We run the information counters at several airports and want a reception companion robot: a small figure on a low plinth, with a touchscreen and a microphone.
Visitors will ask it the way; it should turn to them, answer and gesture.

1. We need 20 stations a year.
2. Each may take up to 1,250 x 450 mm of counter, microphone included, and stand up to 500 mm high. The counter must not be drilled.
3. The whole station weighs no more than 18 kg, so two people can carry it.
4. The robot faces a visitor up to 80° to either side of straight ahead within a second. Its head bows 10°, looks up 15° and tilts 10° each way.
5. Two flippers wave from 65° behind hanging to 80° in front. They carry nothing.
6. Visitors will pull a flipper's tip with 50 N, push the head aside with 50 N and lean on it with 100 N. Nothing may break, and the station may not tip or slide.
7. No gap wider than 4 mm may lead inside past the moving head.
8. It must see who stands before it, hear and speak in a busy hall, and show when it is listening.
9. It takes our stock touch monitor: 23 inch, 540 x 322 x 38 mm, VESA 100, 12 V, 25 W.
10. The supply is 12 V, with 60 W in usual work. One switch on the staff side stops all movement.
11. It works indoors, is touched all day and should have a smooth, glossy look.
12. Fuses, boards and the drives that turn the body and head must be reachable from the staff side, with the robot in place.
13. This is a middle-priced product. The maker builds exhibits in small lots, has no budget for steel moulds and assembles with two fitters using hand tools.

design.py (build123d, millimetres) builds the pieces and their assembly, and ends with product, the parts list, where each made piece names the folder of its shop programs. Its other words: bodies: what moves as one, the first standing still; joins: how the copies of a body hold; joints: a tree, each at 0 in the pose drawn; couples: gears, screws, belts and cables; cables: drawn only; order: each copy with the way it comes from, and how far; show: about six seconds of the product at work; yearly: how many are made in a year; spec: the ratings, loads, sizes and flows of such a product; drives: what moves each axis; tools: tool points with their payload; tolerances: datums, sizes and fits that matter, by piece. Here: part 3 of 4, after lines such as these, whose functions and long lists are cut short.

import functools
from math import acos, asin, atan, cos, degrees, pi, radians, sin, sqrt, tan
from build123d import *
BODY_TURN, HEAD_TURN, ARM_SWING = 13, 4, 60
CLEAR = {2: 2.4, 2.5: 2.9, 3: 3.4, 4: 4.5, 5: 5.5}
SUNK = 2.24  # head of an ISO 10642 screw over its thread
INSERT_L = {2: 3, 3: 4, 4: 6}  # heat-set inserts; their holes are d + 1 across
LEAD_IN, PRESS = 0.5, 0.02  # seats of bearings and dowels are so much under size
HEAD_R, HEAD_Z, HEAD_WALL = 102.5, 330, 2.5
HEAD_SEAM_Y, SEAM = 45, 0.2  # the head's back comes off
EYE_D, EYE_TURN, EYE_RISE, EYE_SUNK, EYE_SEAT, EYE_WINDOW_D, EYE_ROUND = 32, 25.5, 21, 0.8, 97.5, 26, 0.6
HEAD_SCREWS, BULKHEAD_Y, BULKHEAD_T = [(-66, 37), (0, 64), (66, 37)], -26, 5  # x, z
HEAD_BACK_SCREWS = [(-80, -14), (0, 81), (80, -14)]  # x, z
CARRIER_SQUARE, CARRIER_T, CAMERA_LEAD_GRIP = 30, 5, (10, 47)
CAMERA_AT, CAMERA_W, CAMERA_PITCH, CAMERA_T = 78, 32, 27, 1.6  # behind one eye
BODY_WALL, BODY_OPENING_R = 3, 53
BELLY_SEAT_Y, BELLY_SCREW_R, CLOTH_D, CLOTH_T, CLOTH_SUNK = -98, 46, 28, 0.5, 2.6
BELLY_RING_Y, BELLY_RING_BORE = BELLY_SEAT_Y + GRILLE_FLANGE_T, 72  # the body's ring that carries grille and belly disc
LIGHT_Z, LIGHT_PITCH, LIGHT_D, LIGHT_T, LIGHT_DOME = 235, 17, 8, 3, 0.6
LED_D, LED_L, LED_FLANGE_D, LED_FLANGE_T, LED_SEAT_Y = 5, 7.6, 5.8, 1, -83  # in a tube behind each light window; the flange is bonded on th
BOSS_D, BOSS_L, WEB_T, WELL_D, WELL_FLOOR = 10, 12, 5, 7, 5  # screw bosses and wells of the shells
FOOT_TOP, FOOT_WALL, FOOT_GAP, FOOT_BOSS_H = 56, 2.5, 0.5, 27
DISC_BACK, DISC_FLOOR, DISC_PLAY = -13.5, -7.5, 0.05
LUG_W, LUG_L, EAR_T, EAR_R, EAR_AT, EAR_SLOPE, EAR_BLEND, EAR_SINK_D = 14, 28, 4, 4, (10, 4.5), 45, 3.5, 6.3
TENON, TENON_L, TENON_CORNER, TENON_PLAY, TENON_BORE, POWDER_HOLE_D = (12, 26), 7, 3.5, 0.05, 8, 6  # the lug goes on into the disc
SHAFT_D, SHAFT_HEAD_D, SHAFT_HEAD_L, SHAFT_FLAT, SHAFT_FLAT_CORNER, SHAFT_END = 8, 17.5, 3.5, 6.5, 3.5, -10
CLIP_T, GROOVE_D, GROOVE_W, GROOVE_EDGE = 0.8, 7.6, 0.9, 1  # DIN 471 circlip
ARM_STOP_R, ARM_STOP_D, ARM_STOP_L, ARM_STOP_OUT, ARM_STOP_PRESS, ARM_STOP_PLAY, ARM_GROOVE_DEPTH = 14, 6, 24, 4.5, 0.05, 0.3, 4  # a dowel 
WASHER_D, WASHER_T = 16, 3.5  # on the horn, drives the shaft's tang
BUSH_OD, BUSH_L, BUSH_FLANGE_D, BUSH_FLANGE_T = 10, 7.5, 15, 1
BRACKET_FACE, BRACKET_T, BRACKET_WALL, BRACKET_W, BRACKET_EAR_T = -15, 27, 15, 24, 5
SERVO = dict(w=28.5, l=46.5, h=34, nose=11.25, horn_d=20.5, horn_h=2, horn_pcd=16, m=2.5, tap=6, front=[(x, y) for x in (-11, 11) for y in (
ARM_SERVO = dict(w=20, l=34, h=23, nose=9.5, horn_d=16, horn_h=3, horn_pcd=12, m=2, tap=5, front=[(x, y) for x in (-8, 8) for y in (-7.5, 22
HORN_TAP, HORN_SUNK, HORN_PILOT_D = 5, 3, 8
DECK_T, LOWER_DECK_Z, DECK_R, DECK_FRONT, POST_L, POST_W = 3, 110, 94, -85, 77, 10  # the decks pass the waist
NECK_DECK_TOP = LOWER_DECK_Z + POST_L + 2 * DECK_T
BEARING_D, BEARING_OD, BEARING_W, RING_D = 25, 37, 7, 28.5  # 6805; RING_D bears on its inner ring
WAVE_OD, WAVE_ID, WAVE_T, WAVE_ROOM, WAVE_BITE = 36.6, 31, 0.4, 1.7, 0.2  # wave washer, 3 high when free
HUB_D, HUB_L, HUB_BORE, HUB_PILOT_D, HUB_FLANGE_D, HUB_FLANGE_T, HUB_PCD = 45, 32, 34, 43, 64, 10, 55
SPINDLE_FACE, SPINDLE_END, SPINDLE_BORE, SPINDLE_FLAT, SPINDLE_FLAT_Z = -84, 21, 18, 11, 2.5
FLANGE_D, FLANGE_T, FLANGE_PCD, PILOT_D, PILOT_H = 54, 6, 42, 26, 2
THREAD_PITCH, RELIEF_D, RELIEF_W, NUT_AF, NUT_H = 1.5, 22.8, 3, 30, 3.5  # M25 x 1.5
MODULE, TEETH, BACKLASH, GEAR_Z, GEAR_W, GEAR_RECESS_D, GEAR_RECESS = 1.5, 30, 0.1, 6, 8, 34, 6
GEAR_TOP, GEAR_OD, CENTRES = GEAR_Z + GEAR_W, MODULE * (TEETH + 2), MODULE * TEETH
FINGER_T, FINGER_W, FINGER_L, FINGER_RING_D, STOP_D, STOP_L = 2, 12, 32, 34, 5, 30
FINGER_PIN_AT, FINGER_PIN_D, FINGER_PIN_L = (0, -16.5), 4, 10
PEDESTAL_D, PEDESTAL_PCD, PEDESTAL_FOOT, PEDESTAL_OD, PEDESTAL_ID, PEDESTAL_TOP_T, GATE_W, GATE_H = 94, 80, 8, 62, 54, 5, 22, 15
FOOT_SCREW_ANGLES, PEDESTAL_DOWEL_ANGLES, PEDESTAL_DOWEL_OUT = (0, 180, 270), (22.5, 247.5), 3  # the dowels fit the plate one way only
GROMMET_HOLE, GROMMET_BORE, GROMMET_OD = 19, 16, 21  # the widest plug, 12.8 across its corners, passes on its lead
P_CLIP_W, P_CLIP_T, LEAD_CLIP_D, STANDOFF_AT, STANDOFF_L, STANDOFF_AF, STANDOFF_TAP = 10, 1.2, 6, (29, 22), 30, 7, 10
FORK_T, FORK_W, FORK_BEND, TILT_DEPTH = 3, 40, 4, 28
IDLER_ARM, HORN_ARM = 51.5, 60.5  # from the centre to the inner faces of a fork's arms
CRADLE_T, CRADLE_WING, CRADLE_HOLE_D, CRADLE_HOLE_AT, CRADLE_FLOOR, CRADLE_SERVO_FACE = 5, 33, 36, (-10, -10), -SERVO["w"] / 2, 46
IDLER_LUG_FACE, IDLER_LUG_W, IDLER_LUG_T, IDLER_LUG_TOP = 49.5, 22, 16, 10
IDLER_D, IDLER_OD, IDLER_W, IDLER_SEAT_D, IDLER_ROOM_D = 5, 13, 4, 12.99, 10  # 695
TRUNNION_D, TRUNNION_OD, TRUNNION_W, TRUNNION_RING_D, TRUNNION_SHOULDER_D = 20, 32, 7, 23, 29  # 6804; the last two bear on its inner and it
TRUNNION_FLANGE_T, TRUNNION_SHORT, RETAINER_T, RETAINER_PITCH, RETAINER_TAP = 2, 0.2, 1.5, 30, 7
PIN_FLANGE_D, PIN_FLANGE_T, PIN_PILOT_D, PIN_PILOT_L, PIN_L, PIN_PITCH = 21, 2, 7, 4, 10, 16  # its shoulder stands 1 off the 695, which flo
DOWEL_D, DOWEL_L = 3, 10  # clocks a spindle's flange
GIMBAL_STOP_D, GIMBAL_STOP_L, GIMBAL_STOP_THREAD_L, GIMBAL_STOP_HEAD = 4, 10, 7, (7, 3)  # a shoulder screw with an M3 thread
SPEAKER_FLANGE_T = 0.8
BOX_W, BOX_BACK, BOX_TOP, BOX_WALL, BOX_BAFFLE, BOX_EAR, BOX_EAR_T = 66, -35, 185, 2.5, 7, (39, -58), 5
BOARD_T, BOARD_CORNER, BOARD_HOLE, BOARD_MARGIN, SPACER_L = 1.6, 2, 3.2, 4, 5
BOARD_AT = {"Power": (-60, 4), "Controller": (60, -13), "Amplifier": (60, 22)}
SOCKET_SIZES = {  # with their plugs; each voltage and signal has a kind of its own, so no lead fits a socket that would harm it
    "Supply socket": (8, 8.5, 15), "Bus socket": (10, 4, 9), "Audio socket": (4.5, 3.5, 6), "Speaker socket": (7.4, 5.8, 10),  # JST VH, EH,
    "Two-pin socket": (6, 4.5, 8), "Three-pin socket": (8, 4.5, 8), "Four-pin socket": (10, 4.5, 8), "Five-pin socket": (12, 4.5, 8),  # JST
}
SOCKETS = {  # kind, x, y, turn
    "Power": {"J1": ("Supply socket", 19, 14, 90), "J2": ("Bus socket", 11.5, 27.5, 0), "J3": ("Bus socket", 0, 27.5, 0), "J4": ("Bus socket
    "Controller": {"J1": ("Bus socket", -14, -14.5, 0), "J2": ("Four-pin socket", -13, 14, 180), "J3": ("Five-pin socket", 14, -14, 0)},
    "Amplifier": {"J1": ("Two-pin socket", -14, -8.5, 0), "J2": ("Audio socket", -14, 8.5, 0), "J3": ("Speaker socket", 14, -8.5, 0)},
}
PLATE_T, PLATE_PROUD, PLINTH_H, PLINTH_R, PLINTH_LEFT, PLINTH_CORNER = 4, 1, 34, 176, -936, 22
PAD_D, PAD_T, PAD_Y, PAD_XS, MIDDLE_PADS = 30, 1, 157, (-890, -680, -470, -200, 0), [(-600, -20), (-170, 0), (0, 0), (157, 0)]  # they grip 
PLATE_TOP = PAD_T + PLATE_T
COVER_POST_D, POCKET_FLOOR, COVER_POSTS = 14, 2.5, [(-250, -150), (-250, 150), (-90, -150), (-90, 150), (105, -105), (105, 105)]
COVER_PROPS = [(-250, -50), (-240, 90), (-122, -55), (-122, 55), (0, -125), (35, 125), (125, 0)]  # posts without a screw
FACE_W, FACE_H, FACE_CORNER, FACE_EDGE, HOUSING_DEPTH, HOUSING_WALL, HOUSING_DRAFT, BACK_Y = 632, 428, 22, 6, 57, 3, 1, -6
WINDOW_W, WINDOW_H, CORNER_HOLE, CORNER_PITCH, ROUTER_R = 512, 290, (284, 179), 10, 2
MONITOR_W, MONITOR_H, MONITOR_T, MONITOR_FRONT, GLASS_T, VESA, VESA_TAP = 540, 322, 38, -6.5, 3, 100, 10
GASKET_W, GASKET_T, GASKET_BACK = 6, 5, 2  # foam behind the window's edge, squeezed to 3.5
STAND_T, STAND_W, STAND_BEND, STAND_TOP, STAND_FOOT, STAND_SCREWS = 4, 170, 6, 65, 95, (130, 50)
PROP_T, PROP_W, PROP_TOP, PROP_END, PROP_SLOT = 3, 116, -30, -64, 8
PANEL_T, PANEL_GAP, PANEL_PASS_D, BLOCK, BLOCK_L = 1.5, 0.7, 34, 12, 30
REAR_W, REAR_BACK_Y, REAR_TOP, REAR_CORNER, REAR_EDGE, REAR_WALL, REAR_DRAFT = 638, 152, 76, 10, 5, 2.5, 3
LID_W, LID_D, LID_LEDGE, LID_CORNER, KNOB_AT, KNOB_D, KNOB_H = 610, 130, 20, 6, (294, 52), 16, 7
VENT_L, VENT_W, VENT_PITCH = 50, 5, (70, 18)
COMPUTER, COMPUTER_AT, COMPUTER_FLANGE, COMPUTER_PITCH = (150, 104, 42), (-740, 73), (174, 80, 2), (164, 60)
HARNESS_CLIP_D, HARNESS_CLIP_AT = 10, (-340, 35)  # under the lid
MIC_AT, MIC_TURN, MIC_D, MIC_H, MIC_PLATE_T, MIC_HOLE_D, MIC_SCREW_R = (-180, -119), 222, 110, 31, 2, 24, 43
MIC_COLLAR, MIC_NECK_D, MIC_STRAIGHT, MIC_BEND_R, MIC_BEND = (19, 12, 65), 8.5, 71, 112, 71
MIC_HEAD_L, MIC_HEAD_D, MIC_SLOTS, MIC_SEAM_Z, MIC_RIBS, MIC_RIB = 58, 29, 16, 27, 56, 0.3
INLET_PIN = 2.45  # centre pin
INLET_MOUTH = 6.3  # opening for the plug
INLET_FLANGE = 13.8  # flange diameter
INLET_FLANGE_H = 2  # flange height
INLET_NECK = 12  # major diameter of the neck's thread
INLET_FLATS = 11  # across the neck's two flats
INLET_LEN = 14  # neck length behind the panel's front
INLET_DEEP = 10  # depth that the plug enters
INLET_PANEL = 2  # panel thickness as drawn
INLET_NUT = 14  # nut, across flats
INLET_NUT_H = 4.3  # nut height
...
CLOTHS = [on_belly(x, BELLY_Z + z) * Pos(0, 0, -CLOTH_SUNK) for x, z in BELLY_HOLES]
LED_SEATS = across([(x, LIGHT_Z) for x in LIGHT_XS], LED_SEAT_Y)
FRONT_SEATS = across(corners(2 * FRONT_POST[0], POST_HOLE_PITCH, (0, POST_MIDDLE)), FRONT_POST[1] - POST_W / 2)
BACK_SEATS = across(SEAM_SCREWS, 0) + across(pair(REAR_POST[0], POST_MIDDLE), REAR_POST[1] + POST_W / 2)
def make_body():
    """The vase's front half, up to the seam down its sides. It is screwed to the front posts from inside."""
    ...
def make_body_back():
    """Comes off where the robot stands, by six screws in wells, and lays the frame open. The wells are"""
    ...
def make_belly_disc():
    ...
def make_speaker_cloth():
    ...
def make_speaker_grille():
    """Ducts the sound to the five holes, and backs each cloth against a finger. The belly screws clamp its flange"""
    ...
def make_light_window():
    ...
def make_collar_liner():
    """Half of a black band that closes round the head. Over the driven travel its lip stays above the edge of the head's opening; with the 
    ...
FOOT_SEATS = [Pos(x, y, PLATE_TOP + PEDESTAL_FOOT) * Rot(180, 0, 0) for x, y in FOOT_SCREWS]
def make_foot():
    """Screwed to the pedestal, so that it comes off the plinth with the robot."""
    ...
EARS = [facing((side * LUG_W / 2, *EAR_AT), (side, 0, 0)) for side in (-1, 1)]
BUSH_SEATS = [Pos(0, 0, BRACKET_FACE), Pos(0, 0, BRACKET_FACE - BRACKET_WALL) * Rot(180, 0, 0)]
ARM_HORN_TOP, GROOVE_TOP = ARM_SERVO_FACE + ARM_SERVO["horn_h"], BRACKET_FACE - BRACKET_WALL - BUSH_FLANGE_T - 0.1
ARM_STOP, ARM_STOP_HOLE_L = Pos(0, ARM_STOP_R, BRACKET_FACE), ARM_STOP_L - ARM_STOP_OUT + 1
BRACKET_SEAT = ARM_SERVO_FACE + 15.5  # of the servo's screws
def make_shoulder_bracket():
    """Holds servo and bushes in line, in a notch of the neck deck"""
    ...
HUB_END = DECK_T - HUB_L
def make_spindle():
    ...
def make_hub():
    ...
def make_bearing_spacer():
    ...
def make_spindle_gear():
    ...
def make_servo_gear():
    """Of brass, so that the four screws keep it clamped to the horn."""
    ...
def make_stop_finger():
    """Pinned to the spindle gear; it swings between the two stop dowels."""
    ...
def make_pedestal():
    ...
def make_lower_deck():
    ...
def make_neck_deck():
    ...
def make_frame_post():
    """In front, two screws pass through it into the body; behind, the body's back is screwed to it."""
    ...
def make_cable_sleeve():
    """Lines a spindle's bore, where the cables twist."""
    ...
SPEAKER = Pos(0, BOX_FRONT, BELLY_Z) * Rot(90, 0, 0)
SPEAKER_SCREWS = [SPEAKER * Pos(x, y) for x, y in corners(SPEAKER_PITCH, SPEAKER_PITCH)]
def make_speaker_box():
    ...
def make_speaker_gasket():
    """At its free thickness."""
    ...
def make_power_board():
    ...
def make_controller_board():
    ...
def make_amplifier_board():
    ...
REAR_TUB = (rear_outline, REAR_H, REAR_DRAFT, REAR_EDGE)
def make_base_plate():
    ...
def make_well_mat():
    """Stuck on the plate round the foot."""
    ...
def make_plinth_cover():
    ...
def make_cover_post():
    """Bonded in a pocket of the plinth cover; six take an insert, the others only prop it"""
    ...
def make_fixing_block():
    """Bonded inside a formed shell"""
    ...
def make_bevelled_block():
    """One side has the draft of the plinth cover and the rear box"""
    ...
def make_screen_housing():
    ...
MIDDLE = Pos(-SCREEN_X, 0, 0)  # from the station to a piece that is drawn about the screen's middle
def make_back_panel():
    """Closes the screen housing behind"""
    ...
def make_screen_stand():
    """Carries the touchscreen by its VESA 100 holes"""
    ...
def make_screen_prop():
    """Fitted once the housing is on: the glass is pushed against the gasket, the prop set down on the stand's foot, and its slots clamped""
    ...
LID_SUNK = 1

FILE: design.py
REAR_OPENING = (LID_W - 2 * LID_LEDGE, LID_D - LID_LEDGE)


def make_rear_box():
    with BuildPart() as box:
        add(tub(*REAR_TUB))
        add(tub(*REAR_TUB, REAR_WALL), mode=Mode.SUBTRACT)
        with BuildSketch(Plane.XY.offset(REAR_H)):
            RectangleRounded(LID_W + 1, LID_D + 1, LID_CORNER + 0.5)
        extrude(amount=-LID_SUNK, mode=Mode.SUBTRACT)
        with BuildSketch(Plane.XY.offset(REAR_H)):
            RectangleRounded(*REAR_OPENING, LID_CORNER)
            with Locations(*pair(*KNOB_AT)):
                Circle(CLEAR[4] / 2)
        extrude(amount=-REAR_WALL, mode=Mode.SUBTRACT)
        for places, hole, spot_face in REAR_HOLES:
            add(rods([REAR.inverse() * place * Pos(0, 0, 1) for place in places], hole, 8), mode=Mode.SUBTRACT)
            add(rods([REAR.inverse() * place * Pos(0, 0, 2) for place in places], spot_face, 2), mode=Mode.SUBTRACT)
        for place, width, height in REAR_NOTCHES:  # open below, so that the box is set down over the harness and the screen's leads
            with Locations(place):
                Box(6 * REAR_WALL, width, height, align=UP, mode=Mode.SUBTRACT)
    return box.part


def make_rear_lid():
    with BuildPart() as lid:
        with BuildSketch():
            RectangleRounded(LID_W, LID_D, LID_CORNER)
            with GridLocations(*VENT_PITCH, 8, 5):
                SlotOverall(VENT_L, VENT_W, mode=Mode.SUBTRACT)
            with Locations(*pair(*KNOB_AT)):
                Circle(CLEAR[4] / 2, mode=Mode.SUBTRACT)
        extrude(amount=PANEL_T)
    return lid.part


def make_microphone_plate():
    with BuildPart() as plate:
        with BuildSketch():
            Circle(MIC_D / 2 - 0.5)
            Circle(MIC_HOLE_D / 2, mode=Mode.SUBTRACT)
        extrude(amount=MIC_PLATE_T)
        with Locations(*pair(MIC_SCREW_R, 0)):
            Hole(CLEAR[3] / 2)
    return plate.part


# ---------------------------------------------------------------- bought parts

HEADS = {  # kind: thread: across, high, key
    "ISO4762": {2: (3.8, 2, 1.5), 2.5: (4.5, 2.5, 2), 3: (5.5, 3, 2.5), 4: (7, 4, 3)},
    "ISO7380": {2.5: (4.7, 1.3, 1.5), 3: (5.7, 1.65, 2), 4: (7.6, 2.2, 2.5)},
    "ISO10642": {3: (3 * SUNK, 1.86, 2), 4: (4 * SUNK, 2.48, 2.5), 5: (5 * SUNK, 3.1, 3)},
}


@functools.cache
def make_screw(kind, d, length):
    wide, high, key = HEADS[kind][d]
    head = {"ISO4762": [(d, 0), (wide, 0), (wide, 0.9 * high), (0.92 * wide, high), (0, high)], "ISO7380": [(d, 0), (wide, 0), (wide, 0.15 * high), (0.8 * wide, 0.65 * high), (0.45 * wide, high), (0, high)], "ISO10642": [(d, -high), (wide, 0), (0, 0)]}[kind]
    with BuildPart() as screw:
        add(turned([(0, -length), (0.8 * d, -length), (d, 0.1 * d - length), *head]))
        with BuildSketch(Plane.XY.offset(head[-1][1])):
            RegularPolygon(key / 2, 6, major_radius=False)
        extrude(amount=-0.6 * high, mode=Mode.SUBTRACT)
    return screw.part


FLIPPER_SCREW_L = 8


def make_flipper_screw():
    """ISO 7046 M3, countersunk with a cross recess; z = 0 lies in the ear's face."""
    with BuildPart() as screw:
        add(turned([(0, -FLIPPER_SCREW_L), (2.4, -FLIPPER_SCREW_L), (3, 0.3 - FLIPPER_SCREW_L), (3, (3 - EAR_SINK_D) / 2), (5.5, (5.5 - EAR_SINK_D) / 2), (5.5, 0), (0, 0)]))
        with BuildSketch(Plane.XZ, Plane.YZ):
            Trapezoid(3.2, 1.8, 56, rotation=180, align=(Align.CENTER, Align.MIN))
        extrude(amount=0.35, both=True, mode=Mode.SUBTRACT)
    return screw.part


def make_gimbal_stop():
    """z = 0 lies where its shoulder seats."""
    wide, high = GIMBAL_STOP_HEAD
    top, relief = GIMBAL_STOP_L + high, GIMBAL_STOP_L - 1
    thread = [(0, -GIMBAL_STOP_THREAD_L), (2.4, -GIMBAL_STOP_THREAD_L), (3, 0.3 - GIMBAL_STOP_THREAD_L), (3, -1.5), (2.2, -1.5), (2.2, 0)]
    with BuildPart() as screw:
        add(turned([*thread, (GIMBAL_STOP_D, 0), (GIMBAL_STOP_D, relief), (GIMBAL_STOP_D - 0.2, relief), (GIMBAL_STOP_D - 0.2, GIMBAL_STOP_L), (wide, GIMBAL_STOP_L), (wide, top - 0.3), (wide - 0.6, top), (0, top)]))
        with BuildSketch(Plane.XY.offset(top)):
            RegularPolygon(1, 6, major_radius=False)
        extrude(amount=-high / 2, mode=Mode.SUBTRACT)
    return screw.part


def make_ring(bore, outside, low, high):
    """Washers, inserts, spacers and the rings of bearings."""
    return turned([(bore, low), (outside, low), (outside, high), (bore, high)])


def make_dowel(d, length):
    return turned([(0, 0), (0.8 * d, 0), (d, 0.1 * d), (d, length - 0.1 * d), (0.8 * d, length), (0, length)])


def make_insert(d):
    return make_ring(d, d + 1, -INSERT_L[d], 0)


def make_nut(d, flats, height):
    with BuildPart() as nut:
        with BuildSketch():
            RegularPolygon(flats / 2, 6, major_radius=False)
            Circle(d / 2, mode=Mode.SUBTRACT)
        extrude(amount=height)
    return nut.part


def servo_holes(size):
    return [Pos(x, y) for x, y in size["front"]] + [facing((side * size["w"] / 2, y, z), (side, 0, 0)) for side in (-1, 1) for y, z in size["side"]]


def horn_holes(size):
    return [Pos(x, y, size["horn_h"]) for x, y in circle_of(size["horn_pcd"])]


def make_servo_case(size):
    """The horn's axis is z; the case lies below z = 0 and runs toward +y."""
    with BuildPart() as case:
        with BuildSketch():
            with Locations((0, size["l"] / 2 - size["nose"])):
                RectangleRounded(size["w"], size["l"], 1.5)
        extrude(amount=-size["h"])
        add(rods([Pos()], size["horn_d"] + 0.4, HORN_SUNK + 0.2) + rods(servo_holes(size), size["m"], size["tap"]), mode=Mode.SUBTRACT)
        with Locations(*[(side * size["w"] / 2, size["l"] / 3, -size["h"]) for side in (-1, 1)]):  # the two bus sockets
            Box(8, 10, 12, mode=Mode.SUBTRACT)
    return case.part


def make_servo_horn(size):
    with BuildPart() as horn:
        add(make_ring(0, size["horn_d"], -HORN_SUNK, size["horn_h"]))
        add(rods([Pos(0, 0, size["horn_h"])], HORN_PILOT_D, 2) + rods(horn_holes(size), 2, HORN_TAP), mode=Mode.SUBTRACT)
    return horn.part


def make_bush():
    return turned([(SHAFT_D + 0.03, BUSH_FLANGE_T), (BUSH_FLANGE_D, BUSH_FLANGE_T), (BUSH_FLANGE_D, 0), (BUSH_OD, 0), (BUSH_OD, BUSH_FLANGE_T - BUSH_L), (SHAFT_D + 0.03, BUSH_FLANGE_T - BUSH_L)])


def make_standoff():
    with BuildPart() as standoff:
        Cylinder(0.59 * STANDOFF_AF, STANDOFF_L, align=UP)
        chamfer(standoff.edges().filter_by(GeomType.CIRCLE), 0.08 * STANDOFF_AF)
        with BuildSketch():
            RegularPolygon(STANDOFF_AF / 2, 6, major_radius=False, rotation=30)
        extrude(amount=STANDOFF_L, mode=Mode.INTERSECT)
        with Locations((0, 0, 0), (0, 0, STANDOFF_L - STANDOFF_TAP)):
            Cylinder(4 / 2, STANDOFF_TAP, align=UP, mode=Mode.SUBTRACT)
    return standoff.part


def make_circlip():
    inner, lug, gap = GROOVE_D / 2, 3.2, 1.8
    with BuildPart() as ring:
        with BuildSketch():
            with Locations((0, 0.3)):
                Circle(inner + 1.2)
            Rectangle(gap + 4.8, inner + lug, align=(Align.CENTER, Align.MAX))
            Circle(inner + lug, mode=Mode.INTERSECT)
            Circle(inner, mode=Mode.SUBTRACT)
            Rectangle(gap, 2 * GROOVE_D, align=(Align.CENTER, Align.MAX), mode=Mode.SUBTRACT)
            with Locations(*pair(2.1, -5.4)):  # for the pliers
                Circle(0.6, mode=Mode.SUBTRACT)
        extrude(amount=CLIP_T)
    return ring.part


def make_wave_washer():
    rise = (WAVE_ROOM + WAVE_BITE - WAVE_T) / 2
    edges = [Edge.make_spline([(*polar(d / 2, angle), rise * (1 + cos(radians(3 * angle)))) for angle in range(0, 360, 10)], periodic=True) for d in (WAVE_ID, WAVE_OD)]
    with BuildPart() as washer:
        extrude(Face.make_surface_from_curves(*edges), amount=WAVE_T, dir=(0, 0, 1))
    return washer.part


def in_p_clip(d):
    """From a P-clip's screw to the middle of its loop; the leads run along y."""
    return Pos(-d / 2 - 8, 0, d / 2 + P_CLIP_T)


def make_p_clip(d):
    x, _, z = in_p_clip(d).position
    with BuildPart() as clip:
        with BuildSketch(Plane.XZ):
            Polygon((x, 0), (P_CLIP_W / 2, 0), (P_CLIP_W / 2, 2 * P_CLIP_T), (x, 2 * P_CLIP_T), align=None)
            with Locations((x, z)):
                Circle(d / 2 + P_CLIP_T)
                Circle(d / 2, mode=Mode.SUBTRACT)
        extrude(amount=P_CLIP_W / 2, both=True)
        fillet(clip.edges().filter_by(Axis.Z).group_by(Axis.X)[-1], 0.4 * P_CLIP_W)
        Hole(4.4 / 2)
    return clip.part


def make_light_led():
    """z = 0 lies where its flange seats; the wires are soldered on behind."""
    dome = [(LED_D * sin(radians(a)), (1 - cos(radians(a))) * LED_D / 2 - LED_L) for a in (0, 30, 60, 90)]
    return turned([*dome, (LED_D, 0), (LED_FLANGE_D, 0), (LED_FLANGE_D, LED_FLANGE_T), (0, LED_FLANGE_T)])


def make_camera():
    with BuildPart() as camera:
        with BuildSketch():
            RectangleRounded(CAMERA_W, CAMERA_W, 2)
            with Locations(*corners(CAMERA_PITCH, CAMERA_PITCH)):
                Circle(CLEAR[2] / 2, mode=Mode.SUBTRACT)
        extrude(amount=CAMERA_T)
        Box(14, 14, 7, align=UP)
        Cylinder(6, 16, align=UP)
    return camera.part


def make_socket(kind):
    with BuildPart() as socket:
        length, width, height = SOCKET_SIZES[kind]
        Box(length, width, height, align=UP)
        with Locations((0, -width / 2, height)):  # the key
            Box(length / 3, 1.2, height, mode=Mode.SUBTRACT)
    return socket.part


MONITOR_HOLES = [Pos(x, y, MONITOR_BACK) * Rot(180, 0, 0) for x, y in pair(VESA / 2, VESA / 2) + pair(VESA / 2, -VESA / 2)]


def make_touchscreen():
    with BuildPart() as case:
        with BuildSketch(Plane.XY.offset(MONITOR_FRONT - GLASS_T)):
            RectangleRounded(MONITOR_W, MONITOR_H, 4)
        extrude(amount=-14)
        with BuildSketch(Plane.XY.offset(MONITOR_BACK)):
            RectangleRounded(MONITOR_W - 160, MONITOR_H - 100, 8)
        extrude(amount=MONITOR_T - GLASS_T - 1)
        add(rods(MONITOR_HOLES, 4, VESA_TAP), mode=Mode.SUBTRACT)
    return case.part


def make_touchscreen_glass():
    with BuildPart() as glass:
        with BuildSketch(Plane.XY.offset(MONITOR_FRONT)):
            RectangleRounded(MONITOR_W, MONITOR_H, 4)
        extrude(amount=-GLASS_T)
    return glass.part


def make_window_gasket():
    """At its free thickness."""
    with BuildPart() as gasket:
        with BuildSketch(Plane.XY.offset(-HOUSING_WALL)):
            Rectangle(*[side + 2 * (GASKET_BACK + GASKET_W) for side in (WINDOW_W, WINDOW_H)])
            Rectangle(*[side + 2 * GASKET_BACK for side in (WINDOW_W, WINDOW_H)], mode=Mode.SUBTRACT)
        extrude(amount=-GASKET_T)
    return gasket.part

def make_computer():
    with BuildPart() as computer:
        with BuildSketch():
            RectangleRounded(*COMPUTER[:2], 5)
        extrude(amount=COMPUTER[2])
        with Locations((0, 0, COMPUTER[2])):
            with GridLocations(0, 9, 1, 11):  # fins
                Box(COMPUTER[0], 5, 12, mode=Mode.SUBTRACT)
        with BuildSketch():  # mounting flanges
            RectangleRounded(*COMPUTER_FLANGE[:2], 3)
            with Locations(*corners(*COMPUTER_PITCH)):
                Circle(CLEAR[3] / 2, mode=Mode.SUBTRACT)
        extrude(amount=COMPUTER_FLANGE[2])
    return computer.part


def make_inlet_body():
    with BuildPart() as body:
        Cylinder(INLET_NECK / 2, INLET_LEN, align=(Align.CENTER, Align.CENTER, Align.MAX))
        Box(INLET_NECK, INLET_FLATS, 2 * INLET_LEN, mode=Mode.INTERSECT)  # two flats keep it from turning
        Cylinder(INLET_FLANGE / 2, INLET_FLANGE_H, align=(Align.CENTER, Align.CENTER, Align.MIN))
        chamfer(body.edges().group_by(Axis.Z)[-1], 0.5)
        with Locations((0, 0, INLET_FLANGE_H)):
            Cylinder(INLET_MOUTH / 2, INLET_DEEP, align=(Align.CENTER, Align.CENTER, Align.MAX), mode=Mode.SUBTRACT)
    return body.part


def make_inlet_metal():
    wide, thick, long = INLET_TAG
    with BuildPart() as metal:
        with Locations((0, 0, INLET_FLANGE_H - INLET_DEEP)):
            Cylinder(INLET_PIN / 2, INLET_DEEP - 1, align=(Align.CENTER, Align.CENTER, Align.MIN))
        fillet(metal.edges().group_by(Axis.Z)[-1], 0.3 * INLET_PIN)
        for x, y in INLET_TAGS:
            with Locations((x, y, -INLET_LEN - long / 2)):
                Box(wide, thick, long)
            with Locations(Location((x, y, -INLET_LEN - 0.65 * long), (90, 0, 0))):
                Cylinder(0.28 * wide, 2, mode=Mode.SUBTRACT)  # wire eye
    return metal.part


def make_inlet_nut():
    with BuildPart() as nut:
        with BuildSketch(Plane.XY.offset(-INLET_PANEL)):
            RegularPolygon(INLET_NUT / 2, 6, major_radius=False, rotation=30)
            Circle(INLET_NECK / 2 + 0.02, mode=Mode.SUBTRACT)
        extrude(amount=-INLET_NUT_H)
    return nut.part


def make_gx_shell():
    with BuildPart() as shell:
        with BuildSketch(Plane.XY.offset(-GX_BACK)):
            Circle(GX_REAR / 2)
        extrude(amount=GX_BACK)
        with BuildSketch(Plane.XY.offset(-GX_FT)):
            Circle(GX_FLANGE / 2)
        extrude(amount=GX_FT)
        with BuildSketch():
            Circle(GX_THREAD / 2)
        extrude(amount=GX_FRONT)
        chamfer(shell.faces().sort_by(Axis.Z)[-1].edges(), 0.4)
        Cylinder(GX_INSIDE / 2, 3 * GX_L, mode=Mode.SUBTRACT)
        with Locations((0, GX_INSIDE / 2, 0)):  # the slot for the plug's key
            Box(2.2, 1.2, GX_FRONT + 1, align=(Align.CENTER, Align.CENTER, Align.MIN), mode=Mode.SUBTRACT)
    return shell.part


def make_gx_insert():
    with BuildPart() as insert:
        with Locations((0, 0, -GX_BACK)):
            Cylinder(GX_INSIDE / 2 - 0.03, GX_BACK + 1, align=(Align.CENTER, Align.CENTER, Align.MIN))
        with PolarLocations(GX_PC / 2, GX_RING, start_angle=90 + 180 / GX_RING):
            Cylinder(GX_PIND / 2 + 0.03, 3 * GX_L, mode=Mode.SUBTRACT)
        if GX_MID:
            Cylinder(GX_PIND / 2 + 0.03, 3 * GX_L, mode=Mode.SUBTRACT)
    return insert.part


def make_gx_pins():
    with BuildPart() as pins:
        with BuildSketch(Plane.XY.offset(-GX_BACK - GX_CUP)) as ends:
            with PolarLocations(GX_PC / 2, GX_RING, start_angle=90 + 180 / GX_RING):
                Circle(GX_PIND / 2)
            if GX_MID:
                Circle(GX_PIND / 2)
        extrude(amount=GX_L - 2)
        chamfer(pins.faces().group_by(Axis.Z)[-1].edges(), 0.2 * GX_PIND)
        with BuildSketch(Plane.XY.offset(-GX_BACK - GX_CUP)):  # hollow ends for the solder
            with PolarLocations(GX_PC / 2, GX_RING, start_angle=90 + 180 / GX_RING):
                Circle(0.32 * GX_PIND)
            if GX_MID:
                Circle(0.32 * GX_PIND)
        extrude(amount=GX_CUP - 0.5, mode=Mode.SUBTRACT)
    return pins.part


def make_gx_nut():
    with BuildPart() as nut:
        with BuildSketch(Plane.XY.offset(2)):
            RegularPolygon(GX_NUT / 2, 6, major_radius=False)
            Circle(GX_THREAD / 2 + 0.04, mode=Mode.SUBTRACT)
        extrude(amount=GX_NUTT)
    return nut.part


def make_base_socket():
    with BuildPart() as socket:
        Cylinder(BASE_THREAD / 2, BASE_DEEP, align=DOWN)
        Box(BASE_FLATS, BASE_THREAD, BASE_DEEP, align=DOWN, mode=Mode.INTERSECT)
        Cylinder(BASE_FLANGE / 2, BASE_FLANGE_T, align=UP)
        with Locations((0, 0, BASE_FLANGE_T)):
            Cylinder(PLUG_NOSE_D / 2, PLUG_NOSE_L, align=DOWN, mode=Mode.SUBTRACT)
            with Locations((0, -PLUG_NOSE_D / 2)):  # keyway
                Box(1.7, 1.6, PLUG_NOSE_L / 2, align=DOWN, mode=Mode.SUBTRACT)
    return socket.part


ELBOW = Pos(0, 0, PLUG_L - ELBOW_W / 2) * Rot(0, -90, 0)


def make_base_plug():
    """An elbow, whose leg lies along the well's gutter; z = 0 lies on the socket's flange."""
    nose, sleeve = PLUG_NOSE_D - 0.06, PLUG_L - ELBOW_W
    with BuildPart() as part:
        with Locations(ELBOW):
            Box(ELBOW_W, ELBOW_W, ELBOW_W)
        chamfer(part.edges(), 0.7)
        add(turned([(0, -PLUG_NOSE_L), (nose - 1, -PLUG_NOSE_L), (nose, LEAD_IN - PLUG_NOSE_L), (nose, 0), (PLUG_D, 0), (PLUG_D, sleeve), (0, sleeve)]))
        add(ELBOW * turned([(0, 0), (PLUG_D, 0), (PLUG_D, ELBOW_L - 10), (PLUG_D - 2, ELBOW_L - 9), (PLUG_D - 2, ELBOW_L), (0, ELBOW_L)]))
        with Locations((0, -PLUG_NOSE_D / 2)):  # key
            Box(1.5, 1.2, PLUG_NOSE_L / 2 - 1, align=DOWN)
    return part.part


def make_switch_body():
    r, down = SWITCH_HOLE / 2 - 0.15, (Align.CENTER, Align.CENTER, Align.MAX)
    with BuildPart() as body:
        Cylinder(SWITCH_BEZEL / 2, SWITCH_LIP, align=(Align.CENTER, Align.CENTER, Align.MIN))
        fillet(body.edges().group_by(Axis.Z)[-1], SWITCH_LIP / 2)
        Cylinder(r, SWITCH_DEPTH, align=down)
        with BuildSketch(Plane.XZ):
            for s in (-1, 1):
                with BuildLine():
                    Polyline((s * (r - 1), -SWITCH_PANEL_MIN), (s * (r + 0.15), -SWITCH_PANEL_MIN), (s * (r + 0.9), -SWITCH_PANEL_MAX - 0.4), (s * (r - 0.2), -SWITCH_DEPTH + 1), (s * (r - 1), -SWITCH_DEPTH + 1), close=True)
                make_face()
        extrude(amount=2.5, both=True)  # sprung wings: their slope grips the hole's back edge at any panel thickness
        Sphere(SWITCH_BALL / 2 + 0.2, mode=Mode.SUBTRACT)  # the seat that the rocker tips in
        with Locations(*[(x, y, 0.5 - SWITCH_DEPTH) for x, y in SWITCH_TABS]):
            Box(SWITCH_TAB, SWITCH_TAB_T, SWITCH_TAB_L + 0.5, align=down)
        with Locations(*[Location((x, y, 3 - SWITCH_DEPTH - SWITCH_TAB_L), (90, 0, 0)) for x, y in SWITCH_TABS]):
            Cylinder(SWITCH_TAB / 6, 2, mode=Mode.SUBTRACT)
    return body.part


def make_switch_rocker():
    r, up = SWITCH_BALL / 2, SWITCH_LIP - 0.2
    with BuildPart() as rocker:
        with Locations(Location((0, 0, 0), (SWITCH_TIP, 0, 0))):
            Sphere(r)  # a ball cut to a rocker, so that it tips in its seat without a gap
            with Locations((0, 0, -r / 2)):
                Box(2 * r, 2 * r, r, align=(Align.CENTER, Align.CENTER, Align.MAX), mode=Mode.SUBTRACT)
            for side, align in ((1, Align.MIN), (-1, Align.MAX)):
                with Locations(Location((0, 0, up), (side * SWITCH_TIP, 0, 0))):
                    Box(3 * r, 3 * r, 2 * r, align=(Align.CENTER, align, Align.MIN), mode=Mode.SUBTRACT)
            with Locations(Location((0, 0, up), (SWITCH_TIP, 0, 0))):
                with Locations((0, r / 2, 0)):
                    Box(r / 12, r / 3, 0.4, mode=Mode.SUBTRACT)  # I
            with Locations(Location((0, 0, up), (-SWITCH_TIP, 0, 0))):
                with Locations((0, -r / 2, 0)):
                    Torus(r / 6, r / 24, mode=Mode.SUBTRACT)  # O
    return rocker.part


def make_speaker_frame():
    a, b = SPEAKER_CUT / 2 - 1.5, min(SPEAKER_MAG / 2 + 3, SPEAKER_CUT / 2 - 2)
    with BuildPart() as frame:
        with BuildSketch(Plane.XZ):  # 0.8 mm sheet, pressed to a bowl
            with BuildLine():
                Polyline((0, -SPEAKER_TRAY), (b, -SPEAKER_TRAY), (a + 0.9, 0), (a + 0.9, 0.8), (a, 0.8), (b - 0.9, -SPEAKER_TRAY + 0.8), (0, -SPEAKER_TRAY + 0.8), close=True)
            make_face()
        revolve(axis=Axis.Z)
        with PolarLocations((a + b) / 2, 4):
            with Locations((0, 0, -SPEAKER_TRAY * 0.48)):
                Box(12, SPEAKER_CUT * 0.42, SPEAKER_TRAY * 0.5, mode=Mode.SUBTRACT)  # windows behind the cone
        with BuildSketch():
            with BuildSketch(mode=Mode.PRIVATE) as rounds:
                Circle(SPEAKER_W / 2)
                with GridLocations(SPEAKER_PITCH, SPEAKER_PITCH, 2, 2):
                    Circle(SPEAKER_HOLE)
            make_hull(rounds.sketch.edges())
            Circle(a, mode=Mode.SUBTRACT)
            with GridLocations(SPEAKER_PITCH, SPEAKER_PITCH, 2, 2):
                Circle(SPEAKER_HOLE / 2, mode=Mode.SUBTRACT)
        extrude(amount=0.8)
        with Locations((0, 0, -SPEAKER_TRAY), (0, 0, -SPEAKER_TRAY - SPEAKER_PLATE - SPEAKER_MAG_T)):
            Cylinder(SPEAKER_MAG / 2 - 1, SPEAKER_PLATE, align=(Align.CENTER, Align.CENTER, Align.MAX))
        with Locations((0, 0, -SPEAKER_TRAY)):
            Cylinder(SPEAKER_MAG_ID / 2 - 2, SPEAKER_DEEP - SPEAKER_TRAY, align=(Align.CENTER, Align.CENTER, Align.MAX))  # the pole
    return frame.part


def make_speaker_magnet():
    with BuildPart() as magnet:
        with Locations((0, 0, -SPEAKER_TRAY - SPEAKER_PLATE)):
            Cylinder(SPEAKER_MAG / 2, SPEAKER_MAG_T, align=(Align.CENTER, Align.CENTER, Align.MAX))
            Cylinder(SPEAKER_MAG_ID / 2, SPEAKER_MAG_T, align=(Align.CENTER, Align.CENTER, Align.MAX), mode=Mode.SUBTRACT)
        chamfer(magnet.edges().filter_by(GeomType.CIRCLE), 0.5)
    return magnet.part


def make_speaker_cone():
    a, c, low, roll = SPEAKER_CUT / 2 - 1.5, SPEAKER_MAG_ID / 2 - 1.4, -SPEAKER_TRAY + 2.5, 0.08 * SPEAKER_W
    with BuildPart() as cone:
        with BuildSketch(Plane.XZ):  # edge, half-round roll, cone and dust cap: one curve drawn twice, 0.4 mm apart
            with BuildLine():
                for z in (0.8, 1.2):
                    Line((a + 1.5, z), (a - 0.5, z))
                    ThreePointArc((a - 0.5, z), (a - 0.5 - roll / 2, z + 0.35 * roll), (a - 0.5 - roll, z))
                    Line((a - 0.5 - roll, z), (c, low + z))
                    ThreePointArc((c, low + z), (c / 2, low + z + 0.26 * c), (0, low + z + 0.35 * c))
                Line((a + 1.5, 0.8), (a + 1.5, 1.2))
                Line((0, low + 0.35 * c + 0.8), (0, low + 0.35 * c + 1.2))
            make_face()
        revolve(axis=Axis.Z)
        with BuildSketch(Plane.XY.offset(0.8)):  # the card ring that holds the edge down
            Circle(SPEAKER_W / 2 - 0.5)
            Circle(a + 0.5, mode=Mode.SUBTRACT)
            with GridLocations(SPEAKER_PITCH, SPEAKER_PITCH, 2, 2):
                Circle(SPEAKER_HOLE, mode=Mode.SUBTRACT)
        extrude(amount=1.2)
    return cone.part


def make_speaker_terminals():
    inner = SPEAKER_MAG / 2 - 0.9
    long = min(SPEAKER_CUT / 2 - 0.8, SPEAKER_MAG / 2 + 8) - inner  # so that the tags pass the cut-out
    with BuildPart() as terminals:
        with Locations((0, -inner, -SPEAKER_TRAY)):
            Box(10, 2.8, 1, align=(Align.CENTER, Align.MAX, Align.MAX))  # fibre board under the bowl's floor
        with Locations((-3, -inner, -SPEAKER_TRAY - 1), (3, -inner, -SPEAKER_TRAY - 1)):
            Box(2.4, long, 0.5, align=(Align.CENTER, Align.MAX, Align.MAX))
    return terminals.part


def make_grommet():
    body = GROMMET_HOLE - 0.1
    with BuildPart() as grommet:
        add(turned([(GROMMET_BORE, 1.2), (GROMMET_OD, 1.2), (GROMMET_OD, 0), (body, 0), (body, -DECK_T - 0.1), (body + 0.9, -DECK_T - 0.1), (body - 0.5, -DECK_T - 3), (GROMMET_BORE, -DECK_T - 3)]))
        with PolarLocations(body / 2, 4):  # slits between its four fingers
            Box(4, 1, 2 * DECK_T, align=DOWN, mode=Mode.SUBTRACT)
    return grommet.part


def make_lid_knob():
    with BuildPart() as knob:
        add(turned([(0, -8), (4, -8), (4, 0), (KNOB_D - 5, 0), (KNOB_D - 5, 2), (KNOB_D, 2), (KNOB_D, KNOB_H - 1), (KNOB_D - 2, KNOB_H), (0, KNOB_H)]))
        with PolarLocations(KNOB_D / 2, 20):
            Cylinder(0.5, KNOB_H, align=UP, mode=Mode.SUBTRACT)
    return knob.part


MIC_HOLES = [Pos(x, y, MIC_H) for x, y in pair(MIC_SCREW_R, 0)]


def on_gooseneck(share):
    """The place at that share of the gooseneck's bend."""
    return Pos(MIC_BEND_R, 0, MIC_STRAIGHT) * Rot(0, share * MIC_BEND, 0) * Pos(-MIC_BEND_R, 0, 0)


def make_microphone_base():
    with BuildPart() as base:
        Cylinder(MIC_D / 2, MIC_H, align=UP)
        fillet(base.edges().filter_by(GeomType.CIRCLE), 1)
        add(rods(MIC_HOLES, 3, 8), mode=Mode.SUBTRACT)
    return base.part


def make_microphone_neck():
    low, high, top = MIC_COLLAR
    with BuildPart() as head:
        add(turned([(0, 0), (12, 0), (14, 6), (MIC_HEAD_D - 4, 14), (MIC_HEAD_D - 1, 26), (MIC_HEAD_D, 30), (MIC_HEAD_D, MIC_HEAD_L - 3), (MIC_HEAD_D - 4, MIC_HEAD_L), (MIC_HEAD_D - 7, MIC_HEAD_L), (MIC_HEAD_D - 8, MIC_HEAD_L - 1), (0, MIC_HEAD_L - 1)]))
        with Locations((0, 0, 32)):
            with PolarLocations(MIC_HEAD_D / 2, MIC_SLOTS):
                Box(3, 2.2, MIC_HEAD_L, align=UP, mode=Mode.SUBTRACT)
        add(make_ring(MIC_HEAD_D - 2.5, MIC_HEAD_D + 1, MIC_SEAM_Z, MIC_SEAM_Z + 0.8), mode=Mode.SUBTRACT)  # the cap's seam
    with BuildPart() as neck:
        add(turned([(0, MIC_H), (low, MIC_H), (high + 1, top - 1), (high, top), (MIC_NECK_D, top), (MIC_NECK_D, MIC_STRAIGHT), (0, MIC_STRAIGHT)]))
        with BuildSketch(Plane.XY.offset(MIC_STRAIGHT)):
            Circle(MIC_NECK_D / 2 - MIC_RIB)
        revolve(axis=Axis((MIC_BEND_R, 0, MIC_STRAIGHT), (0, 1, 0)), revolution_arc=MIC_BEND)
        with Locations(*[on_gooseneck((k + 0.5) / MIC_RIBS) for k in range(MIC_RIBS)]):  # its coils
            Cylinder(MIC_NECK_D / 2, 0.7 * MIC_BEND_R * radians(MIC_BEND) / MIC_RIBS)
        add(on_gooseneck(1) * head.part)
    return neck.part


# ---------------------------------------------------------------- where the copies stand

BODY = Rot(0, 0, BODY_TURN)
NECK = Rot(0, 0, BODY_TURN + HEAD_TURN)
HEAD = NECK * Pos(0, 0, HEAD_Z)
TILT_BRACKET = HEAD * Plane((0, 0, 0), x_dir=(0, 1, 0), z_dir=(0, 0, -1)).location
SHOULDERS = [BODY * shoulder(side) for side in (1, -1)]  # the robot's left, then its right
FLIP = Rot(0, 180, 0)

# The body's turning unit stands upright, the neck's upside down.
UNITS = [BODY * Pos(0, 0, LOWER_DECK_Z), BODY * Pos(0, 0, NECK_DECK_TOP) * FLIP]
SPINDLE_ANGLES = (-BODY_TURN, -HEAD_TURN)
SPINDLES = [unit * Rot(0, 0, angle) for unit, angle in zip(UNITS, SPINDLE_ANGLES)]
PINIONS = [unit * Pos(0, CENTRES) * Rot(0, 0, 180 / TEETH - angle) for unit, angle in zip(UNITS, SPINDLE_ANGLES)]
SERVOS = [unit * Pos(0, CENTRES) for unit in UNITS] + [HEAD * NOD_SERVO, HEAD * TILT_SERVO]
ARM_SERVOS = [place * Pos(0, 0, ARM_SERVO_FACE) for place in SHOULDERS]
IDLER_PINS = [HEAD * idler * Pos(0, 0, IDLER_ARM - IDLER_LUG_FACE + FORK_T) for idler in IDLERS]
MIC = Pos(*MIC_AT, PLINTH_H)
BOARD_PLACES = {name: BODY * Pos(*at, LOWER_DECK_Z + DECK_T + SPACER_L) for name, at in BOARD_AT.items()}
SOCKET_PLACES = {(name, ref): BOARD_PLACES[name] * Pos(x, y, BOARD_T) * Rot(0, 0, turn) for name, sockets in SOCKETS.items() for ref, (_, x, y, turn) in sockets.items()}
HARNESS_CLIP = Pos(*HARNESS_CLIP_AT, PLATE_TOP) * Rot(0, 0, -90)
LEAD_CLIPS = [BODY * Pos(x, y, LOWER_DECK_Z + DECK_T + STANDOFF_L) * Rot(0, 0, 90) for x, y in pair(*STANDOFF_AT)]
GX = DRIVE_INLET * Pos(0, 0, -INLET_PANEL)
BASE_PLUG = BASE_SOCKET * Pos(0, 0, BASE_FLANGE_T)


def on(frames, places, rise=0):
    """Each place in each frame, lifted along its z. A place may be a point, x and y."""
    return [frame * (place if isinstance(place, Location) else Pos(*place)) * Pos(0, 0, rise) for frame in frames for place in places]


def under(frames, points, z):
    """Places that look down, at a height z of the frames."""
    return on(frames, [Pos(x, y, z) * FLIP for x, y in points])


HERE = [Pos()]
AT = {
    "Grip pad": on(HERE, PADS),
    "Cover post": under(HERE, COVER_POSTS + COVER_PROPS, PLATE_TOP),
    "Fixing block": LID_BLOCKS + PANEL_BLOCKS + HOUSING_BLOCKS,
    "Bevelled block": SKIRT_BLOCKS + REAR_BLOCKS,
    "Block insert": LID_BLOCKS + PANEL_BLOCKS + PLATE_BLOCKS,
    "Post insert": under(HERE, COVER_POSTS, PLATE_TOP),
    "Foot insert": FOOT_SEATS,
    "Foot screw": under(HERE, FOOT_SCREWS, PLATE_TOP),
    "Pedestal dowel": on(HERE, PEDESTAL_DOWELS, PLATE_TOP - PEDESTAL_DOWEL_OUT),
    "Plate screw": under(HERE, PLATE_M4, PAD_T),
    "Computer screw": on(HERE, COMPUTER_SCREWS, PLATE_TOP + COMPUTER_FLANGE[2]),
    "Pedestal screw": under(HERE, circle_of(PEDESTAL_PCD), PAD_T),
    "Stand screw": under(HERE, STAND_HOLES, PAD_T),
    "Touchscreen screw": on([SCREEN], MONITOR_HOLES[:2], STAND_T) + on([SCREEN], MONITOR_HOLES[2:], STAND_T + PROP_T),
    "Clip nut": on([HARNESS_CLIP], HERE, 2 * P_CLIP_T),
    "Panel screw": on(HERE, PANEL_BLOCKS, PANEL_T),
    "Supply inlet": INLETS,
    "Inlet nut": INLETS,
    "Lid knob": on(HERE, LID_BLOCKS, REAR_WALL - LID_SUNK + PANEL_T),
    "Microphone screw": on([MIC], MIC_HOLES, MIC_PLATE_T),
    "Spindle": SPINDLES,
    "Hub": UNITS,
    "Main bearing": on(UNITS, [Pos(0, 0, HUB_END + BEARING_W) * FLIP, Pos(0, 0, DECK_T - BEARING_W)]),
    "Bearing spacer": on(UNITS, HERE, HUB_END + BEARING_W),
    "Wave washer": on(UNITS, HERE, DECK_T - BEARING_W - WAVE_ROOM),
    "Stop dowel": on(UNITS, STOPS, -HUB_FLANGE_T),
    "Hub screw, thread lock": on(UNITS, circle_of(HUB_PCD), DECK_T),
    "Stop finger": on(SPINDLES, HERE, GEAR_TOP),
    "Lock nut": on(SPINDLES, HERE, GEAR_TOP + FINGER_T),
    "Dowel": under(SPINDLES, [(FLANGE_PCD / 2, 0)], SPINDLE_FACE + FLANGE_T),
    "Finger pin": on(SPINDLES, [FINGER_PIN_AT], GEAR_TOP + FINGER_T - FINGER_PIN_L - 0.2),
    "Gimbal stop": on([HEAD], CRADLE_STOPS),
    "Pedestal flange screw, thread lock": under(SPINDLES[:1], circle_of(FLANGE_PCD), SPINDLE_FACE - PEDESTAL_TOP_T),
    "Yoke screw, thread lock": under(SPINDLES[1:], circle_of(FLANGE_PCD), SPINDLE_FACE - FORK_T),
    "Servo case": SERVOS,
    "Servo horn": PINIONS + SERVOS[2:],
    "Servo gear": PINIONS,
    "Servo screw": on(UNITS, SERVO_HOLES, DECK_T),
    "Gear screw": on(PINIONS, circle_of(SERVO["horn_pcd"]), GEAR_TOP - GEAR_RECESS),
    "Frame post": on([BODY], POSTS, LOWER_DECK_Z + DECK_T),
    "Grommet": on(UNITS[:1], LOWER_GROMMETS, DECK_T) + on(UNITS[1:], NECK_GROMMETS, DECK_T) + on([HEAD], HERE, TILT_DEPTH + FORK_T),
    "Post screw, thread lock": under(UNITS, POSTS, 0),
    "Standoff": on(LEAD_CLIPS, HERE, -STANDOFF_L),
    "Lead clip": LEAD_CLIPS,
    "Standoff screw": under([BODY], pair(*STANDOFF_AT), LOWER_DECK_Z) + on(LEAD_CLIPS, HERE, 2 * P_CLIP_T),
    "Board spacer": on([BODY], BOARD_SCREWS, LOWER_DECK_Z + DECK_T),
    "Board screw": on([BODY], BOARD_SCREWS, LOWER_DECK_Z + DECK_T + SPACER_L + BOARD_T),
    "Speaker screw": on([BODY], SPEAKER_SCREWS, SPEAKER_FLANGE_T),
    "Box screw": on([BODY], pair(*BOX_EAR), LOWER_DECK_Z + DECK_T + BOX_EAR_T),
    "Shoulder bracket": SHOULDERS,
    "Bracket screw": on([BODY], BRACKET_SCREWS, NECK_DECK_TOP + BRACKET_EAR_T),
    "Arm servo": ARM_SERVOS,
    "Arm servo screw": on(SHOULDERS, ARM_SERVO["front"], BRACKET_SEAT),
    "Shoulder bush": on(SHOULDERS, BUSH_SEATS),
    "Shoulder stop": on(SHOULDERS, [ARM_STOP], ARM_STOP_OUT - ARM_STOP_L),
    "Circlip": on(SHOULDERS, HERE, GROOVE_TOP - GROOVE_W),
    "Shaft screw": on(SHOULDERS, circle_of(ARM_SERVO["horn_pcd"]), ARM_HORN_TOP + WASHER_T),
    "Drive washer": on(SHOULDERS, HERE, ARM_HORN_TOP),
    "Disc screw": on(SHOULDERS, HERE, DISC_FLOOR),
    "Flipper screw": on(SHOULDERS, EARS, TENON_PLAY + EAR_T),
    "Cradle screw": under([HEAD], CRADLE_SCREWS, CRADLE_FLOOR - CRADLE_T),
    "Idler bearing": on([HEAD], IDLERS, -IDLER_W),
    "Idler pin": IDLER_PINS,
    "Pin screw": on(IDLER_PINS, pair(PIN_PITCH / 2, 0), PIN_FLANGE_T),
    "Trunnion": on(SERVOS[2:], HERE, SERVO["horn_h"]),
    "Trunnion bearing": on([HEAD], HORN_LUGS, -TRUNNION_W),
    "Trunnion spacer": on([HEAD], HORN_LUGS),
    "Bearing retainer": on([HEAD], HORN_LUGS),
    "Retainer screw": on([HEAD], RETAINER_SCREWS, RETAINER_T),
    "Horn screw": on(SERVOS[2:], circle_of(SERVO["horn_pcd"]), HORN_ARM + FORK_T - CRADLE_SERVO_FACE),
    "Carrier screw": on([HEAD], corners(CARRIER_SQUARE, CARRIER_SQUARE), TILT_DEPTH + FORK_T + CARRIER_T),
    "M2 insert": on([HEAD], CAMERA_SCREWS),
    "Camera screw": on([HEAD], CAMERA_SCREWS, CAMERA_T),
    "Eye": on([HEAD], [gaze(side) for side in (-1, 1)], EYE_SEAT),
    "Head insert": on([HEAD], across(HEAD_SCREWS, BULKHEAD_Y) + across(HEAD_BACK_SCREWS, HEAD_SEAM_Y)),
    "Head screw": on([HEAD], across(HEAD_SCREWS, BULKHEAD_Y + BULKHEAD_T) + across(HEAD_BACK_SCREWS, HEAD_SEAM_Y + WELL_FLOOR)),

    "Body insert": on([BODY], FRONT_SEATS + across(SEAM_SCREWS, 0)),
    "Collar liner": [BODY, BODY * Rot(0, 0, 180)],
    "Belly insert": on([BODY], across(BELLY_SCREWS, BELLY_SEAT_Y)),
    "Speaker insert": on([BODY], SPEAKER_SCREWS),
    "Flipper insert": on(SHOULDERS, EARS),
    "Speaker cloth": on([BODY], CLOTHS),
    "Light window": on([BODY], LIGHTS, -LIGHT_T),
    "Belly screw": on([BODY], across(BELLY_SCREWS, BELLY_RING_Y + BODY_WALL)),
    "Light LED": on([BODY], LED_SEATS),
    "Front screw": on([BODY], FRONT_SEATS, POST_W),
    "Back screw": on([BODY], BACK_SEATS, WELL_FLOOR),
} | {kind: [place for (name, ref), place in SOCKET_PLACES.items() if SOCKETS[name][ref][0] == kind] for kind in SOCKET_SIZES}

SCREWS = {  # standard, thread, length; in the robot all that go into metal, and the lock nuts, take medium thread lock
    "Plate screw": ("ISO10642", 4, 10), "Pedestal screw": ("ISO10642", 5, 12), "Stand screw": ("ISO10642", 4, 8), "Touchscreen screw": ("ISO7380", 4, 12), "Panel screw": ("ISO7380", 4, 8),
    "Microphone screw": ("ISO7380", 3, 8), "Hub screw, thread lock": ("ISO7380", 4, 8), "Pedestal flange screw, thread lock": ("ISO7380", 4, 10), "Yoke screw, thread lock": ("ISO7380", 4, 8), "Post screw, thread lock": ("ISO7380", 4, 10),
    "Servo screw": ("ISO7380", 2.5, 8), "Cradle screw": ("ISO7380", 2.5, 10), "Pin screw": ("ISO7380", 2.5, 5), "Gear screw": ("ISO4762", 2, 10), "Horn screw": ("ISO4762", 2, 20),
    "Shaft screw": ("ISO4762", 2, 8), "Camera screw": ("ISO4762", 2, 6), "Arm servo screw": ("ISO4762", 2, 20), "Board screw": ("ISO4762", 3, 10), "Speaker screw": ("ISO4762", 3, 5),
    "Box screw": ("ISO4762", 3, 8), "Bracket screw": ("ISO4762", 3, 8), "Disc screw": ("ISO4762", 4, 10), "Retainer screw": ("ISO7380", 2.5, 6),
    "Carrier screw": ("ISO4762", 3, 8), "Head screw": ("ISO4762", 3, 10), "Belly screw": ("ISO4762", 3, 10), "Front screw": ("ISO4762", 3, 16), "Back screw": ("ISO7380", 3, 10),
    "Standoff screw": ("ISO7380", 4, 8), "Foot screw": ("ISO10642", 4, 12), "Computer screw": ("ISO4762", 3, 6),
}


def placed(name, shape=None):
    """The copies of a piece; a screw brings its own shape."""
    shape = shape or make_screw(*SCREWS[name])
    return [place * shape for place in AT[name]]


if __name__ == "__main__":
    assembly = Compound(children=[
        Pos(0, 0, PAD_T) * make_base_plate(),  # Base plate-1
        *placed("Grip pad", make_ring(0, PAD_D, 0, PAD_T)),  # Grip pad
        Pos(0, 0, PLATE_TOP) * make_well_mat(),  # Well mat-1
        Pos(0, 0, PLATE_TOP) * make_plinth_cover(),  # Plinth cover-1
        *placed("Cover post", make_cover_post()),  # Cover post
        *placed("Fixing block", make_fixing_block()),  # Fixing block
        *placed("Bevelled block", make_bevelled_block()),  # Bevelled block
        *placed("Block insert", make_insert(4)),  # Block insert
        *placed("Post insert", make_insert(4)),  # Post insert
        *placed("Plate screw"),  # Plate screw
        SCREEN * make_screen_housing(),  # Screen housing-1
        SCREEN * make_window_gasket(),  # Window gasket-1
        MIDDLE.inverse() * make_back_panel(),  # Back panel-1
        *placed("Panel screw"),  # Panel screw
        MIDDLE.inverse() * make_screen_stand(),  # Screen stand-1
        *placed("Stand screw"),  # Stand screw
        SCREEN * make_touchscreen(),  # Touchscreen-1
        SCREEN * make_touchscreen_glass(),  # Touchscreen glass-1
        MIDDLE.inverse() * make_screen_prop(),  # Screen prop-1
        *placed("Touchscreen screw"),  # Touchscreen screw
        REAR * make_rear_box(),  # Rear box-1
        REAR * Pos(0, 0, REAR_H - LID_SUNK) * make_rear_lid(),  # Rear lid-1
        *placed("Lid knob", make_lid_knob()),  # Lid knob
        Pos(*COMPUTER_AT, PLATE_TOP) * make_computer(),  # Computer-1
        *placed("Computer screw"),  # Computer screw
        HARNESS_CLIP * make_p_clip(HARNESS_CLIP_D),  # Harness clip-1
        *placed("Clip nut", make_nut(4, 7, 3.2)),  # Clip nut
        *placed("Supply inlet", make_inlet_body()),  # Supply inlet
        *placed("Supply inlet", make_inlet_metal()),  # Inlet contacts
        *placed("Inlet nut", make_inlet_nut()),  # Inlet nut
        GX * make_gx_shell(),  # Drive inlet-1
        GX * make_gx_insert(),  # Drive inlet insert-1
        GX * make_gx_pins(),  # Drive inlet pins-1
        GX * make_gx_nut(),  # Drive inlet nut-1
        SWITCH_SEAT * make_switch_body(),  # Drive switch-1
        SWITCH_SEAT * make_switch_rocker(),  # Switch rocker-1
        MIC * make_microphone_base(),  # Microphone base-1
        MIC * Rot(0, 0, MIC_TURN) * make_microphone_neck(),  # Microphone neck-1
        MIC * Pos(0, 0, MIC_H) * make_microphone_plate(),  # Microphone plate-1
        *placed("Microphone screw"),  # Microphone screw
        Pos() * make_foot(),  # Foot-1
        *placed("Foot insert", make_insert(4)),  # Foot insert
        *placed("Foot screw"),  # Foot screw
        BASE_SOCKET * make_base_socket(),  # Base socket-1
        BASE_SOCKET * Pos(0, 0, -FOOT_WALL - BASE_NUT_H) * make_nut(BASE_THREAD, BASE_NUT, BASE_NUT_H),  # Base socket nut-1
        BASE_PLUG * make_base_plug(),  # Base plug-1
        Pos(0, 0, PLATE_TOP) * make_pedestal(),  # Pedestal-1
        *placed("Pedestal dowel", make_dowel(DOWEL_D, DOWEL_L)),  # Pedestal dowel
        *placed("Pedestal screw"),  # Pedestal screw
        *placed("Pedestal flange screw, thread lock"),  # Pedestal flange screw, thread lock
        *placed("Spindle", make_spindle()),  # Spindle
        *placed("Spindle", make_cable_sleeve()),  # Cable sleeve
        *placed("Hub", make_hub()),  # Hub
        *placed("Main bearing", make_ring(BEARING_D, 28.8, 0, BEARING_W)),  # Main bearing inner ring
        *placed("Main bearing", make_ring(29.3, BEARING_OD, 0, BEARING_W)),  # Main bearing outer ring
        *placed("Bearing spacer", make_bearing_spacer()),  # Bearing spacer
        *placed("Wave washer", make_wave_washer()),  # Wave washer
        *placed("Stop dowel", make_dowel(STOP_D, STOP_L)),  # Stop dowel
        *placed("Hub screw, thread lock"),  # Hub screw, thread lock
        *placed("Spindle", make_spindle_gear()),  # Spindle gear
        *placed("Finger pin", make_dowel(FINGER_PIN_D, FINGER_PIN_L)),  # Finger pin
        *placed("Stop finger", make_stop_finger()),  # Stop finger
        *placed("Lock nut", make_nut(BEARING_D, NUT_AF, NUT_H)),  # Lock nut
        *placed("Dowel", make_dowel(DOWEL_D, DOWEL_L)),  # Dowel
        *placed("Servo case", make_servo_case(SERVO)),  # Servo case
        *placed("Servo horn", make_servo_horn(SERVO)),  # Servo horn
        *placed("Servo screw"),  # Servo screw
        *placed("Servo gear", make_servo_gear()),  # Servo gear
        *placed("Gear screw"),  # Gear screw
        UNITS[0] * make_lower_deck(),  # Lower deck-1
        UNITS[1] * make_neck_deck(),  # Neck deck-1
        *placed("Frame post", make_frame_post()),  # Frame post
        *placed("Grommet", make_grommet()),  # Grommet
        *placed("Post screw, thread lock"),  # Post screw, thread lock
        *placed("Standoff", make_standoff()),  # Standoff
        *placed("Lead clip", make_p_clip(LEAD_CLIP_D)),  # Lead clip
        *placed("Standoff screw"),  # Standoff screw
        BOARD_PLACES["Power"] * make_power_board(),  # Power board-1
        BOARD_PLACES["Controller"] * make_controller_board(),  # Controller board-1
        BOARD_PLACES["Amplifier"] * make_amplifier_board(),  # Amplifier board-1
        *placed("Supply socket", make_socket("Supply socket")),  # Supply socket
        *placed("Bus socket", make_socket("Bus socket")),  # Bus socket
        *placed("Two-pin socket", make_socket("Two-pin socket")),  # Two-pin socket
        *placed("Three-pin socket", make_socket("Three-pin socket")),  # Three-pin socket
        *placed("Four-pin socket", make_socket("Four-pin socket")),  # Four-pin socket
        *placed("Five-pin socket", make_socket("Five-pin socket")),  # Five-pin socket
        *placed("Audio socket", make_socket("Audio socket")),  # Audio socket
        *placed("Speaker socket", make_socket("Speaker socket")),  # Speaker socket
        *placed("Board spacer", make_ring(3.2, 6, 0, SPACER_L)),  # Board spacer
        *placed("Board screw"),  # Board screw
        *placed("Light LED", make_light_led()),  # Light LED
        BODY * make_speaker_box(),  # Speaker box-1
        BODY * SPEAKER * make_speaker_gasket(),  # Speaker gasket-1
        BODY * SPEAKER * make_speaker_frame(),  # Speaker frame-1
        BODY * SPEAKER * make_speaker_magnet(),  # Speaker magnet-1
        BODY * SPEAKER * make_speaker_cone(),  # Speaker cone-1
        BODY * SPEAKER * make_speaker_terminals(),  # Speaker terminals-1
        *placed("Speaker insert", make_insert(3)),  # Speaker insert
        *placed("Speaker screw"),  # Speaker screw
        *placed("Box screw"),  # Box screw
        BODY * make_body(),  # Body-1
        BODY * make_body_back(),  # Body back-1
        *placed("Body insert", make_insert(3)),  # Body insert
        *placed("Front screw"),  # Front screw
        *placed("Back screw"),  # Back screw
        BODY * make_belly_disc(),  # Belly disc-1
        *placed("Belly insert", make_insert(3)),  # Belly insert
        *placed("Belly screw"),  # Belly screw
        *placed("Speaker cloth", make_speaker_cloth()),  # Speaker cloth
        BODY * make_speaker_grille(),  # Speaker grille-1
        *placed("Light window", make_light_window()),  # Light window
        *placed("Collar liner", make_collar_liner()),  # Collar liner
        *placed("Shoulder bracket", make_shoulder_bracket()),  # Shoulder bracket
        *placed("Bracket screw"),  # Bracket screw
        *placed("Shoulder bush", make_bush()),  # Shoulder bush
        *placed("Shoulder stop", make_dowel(ARM_STOP_D, ARM_STOP_L)),  # Shoulder stop
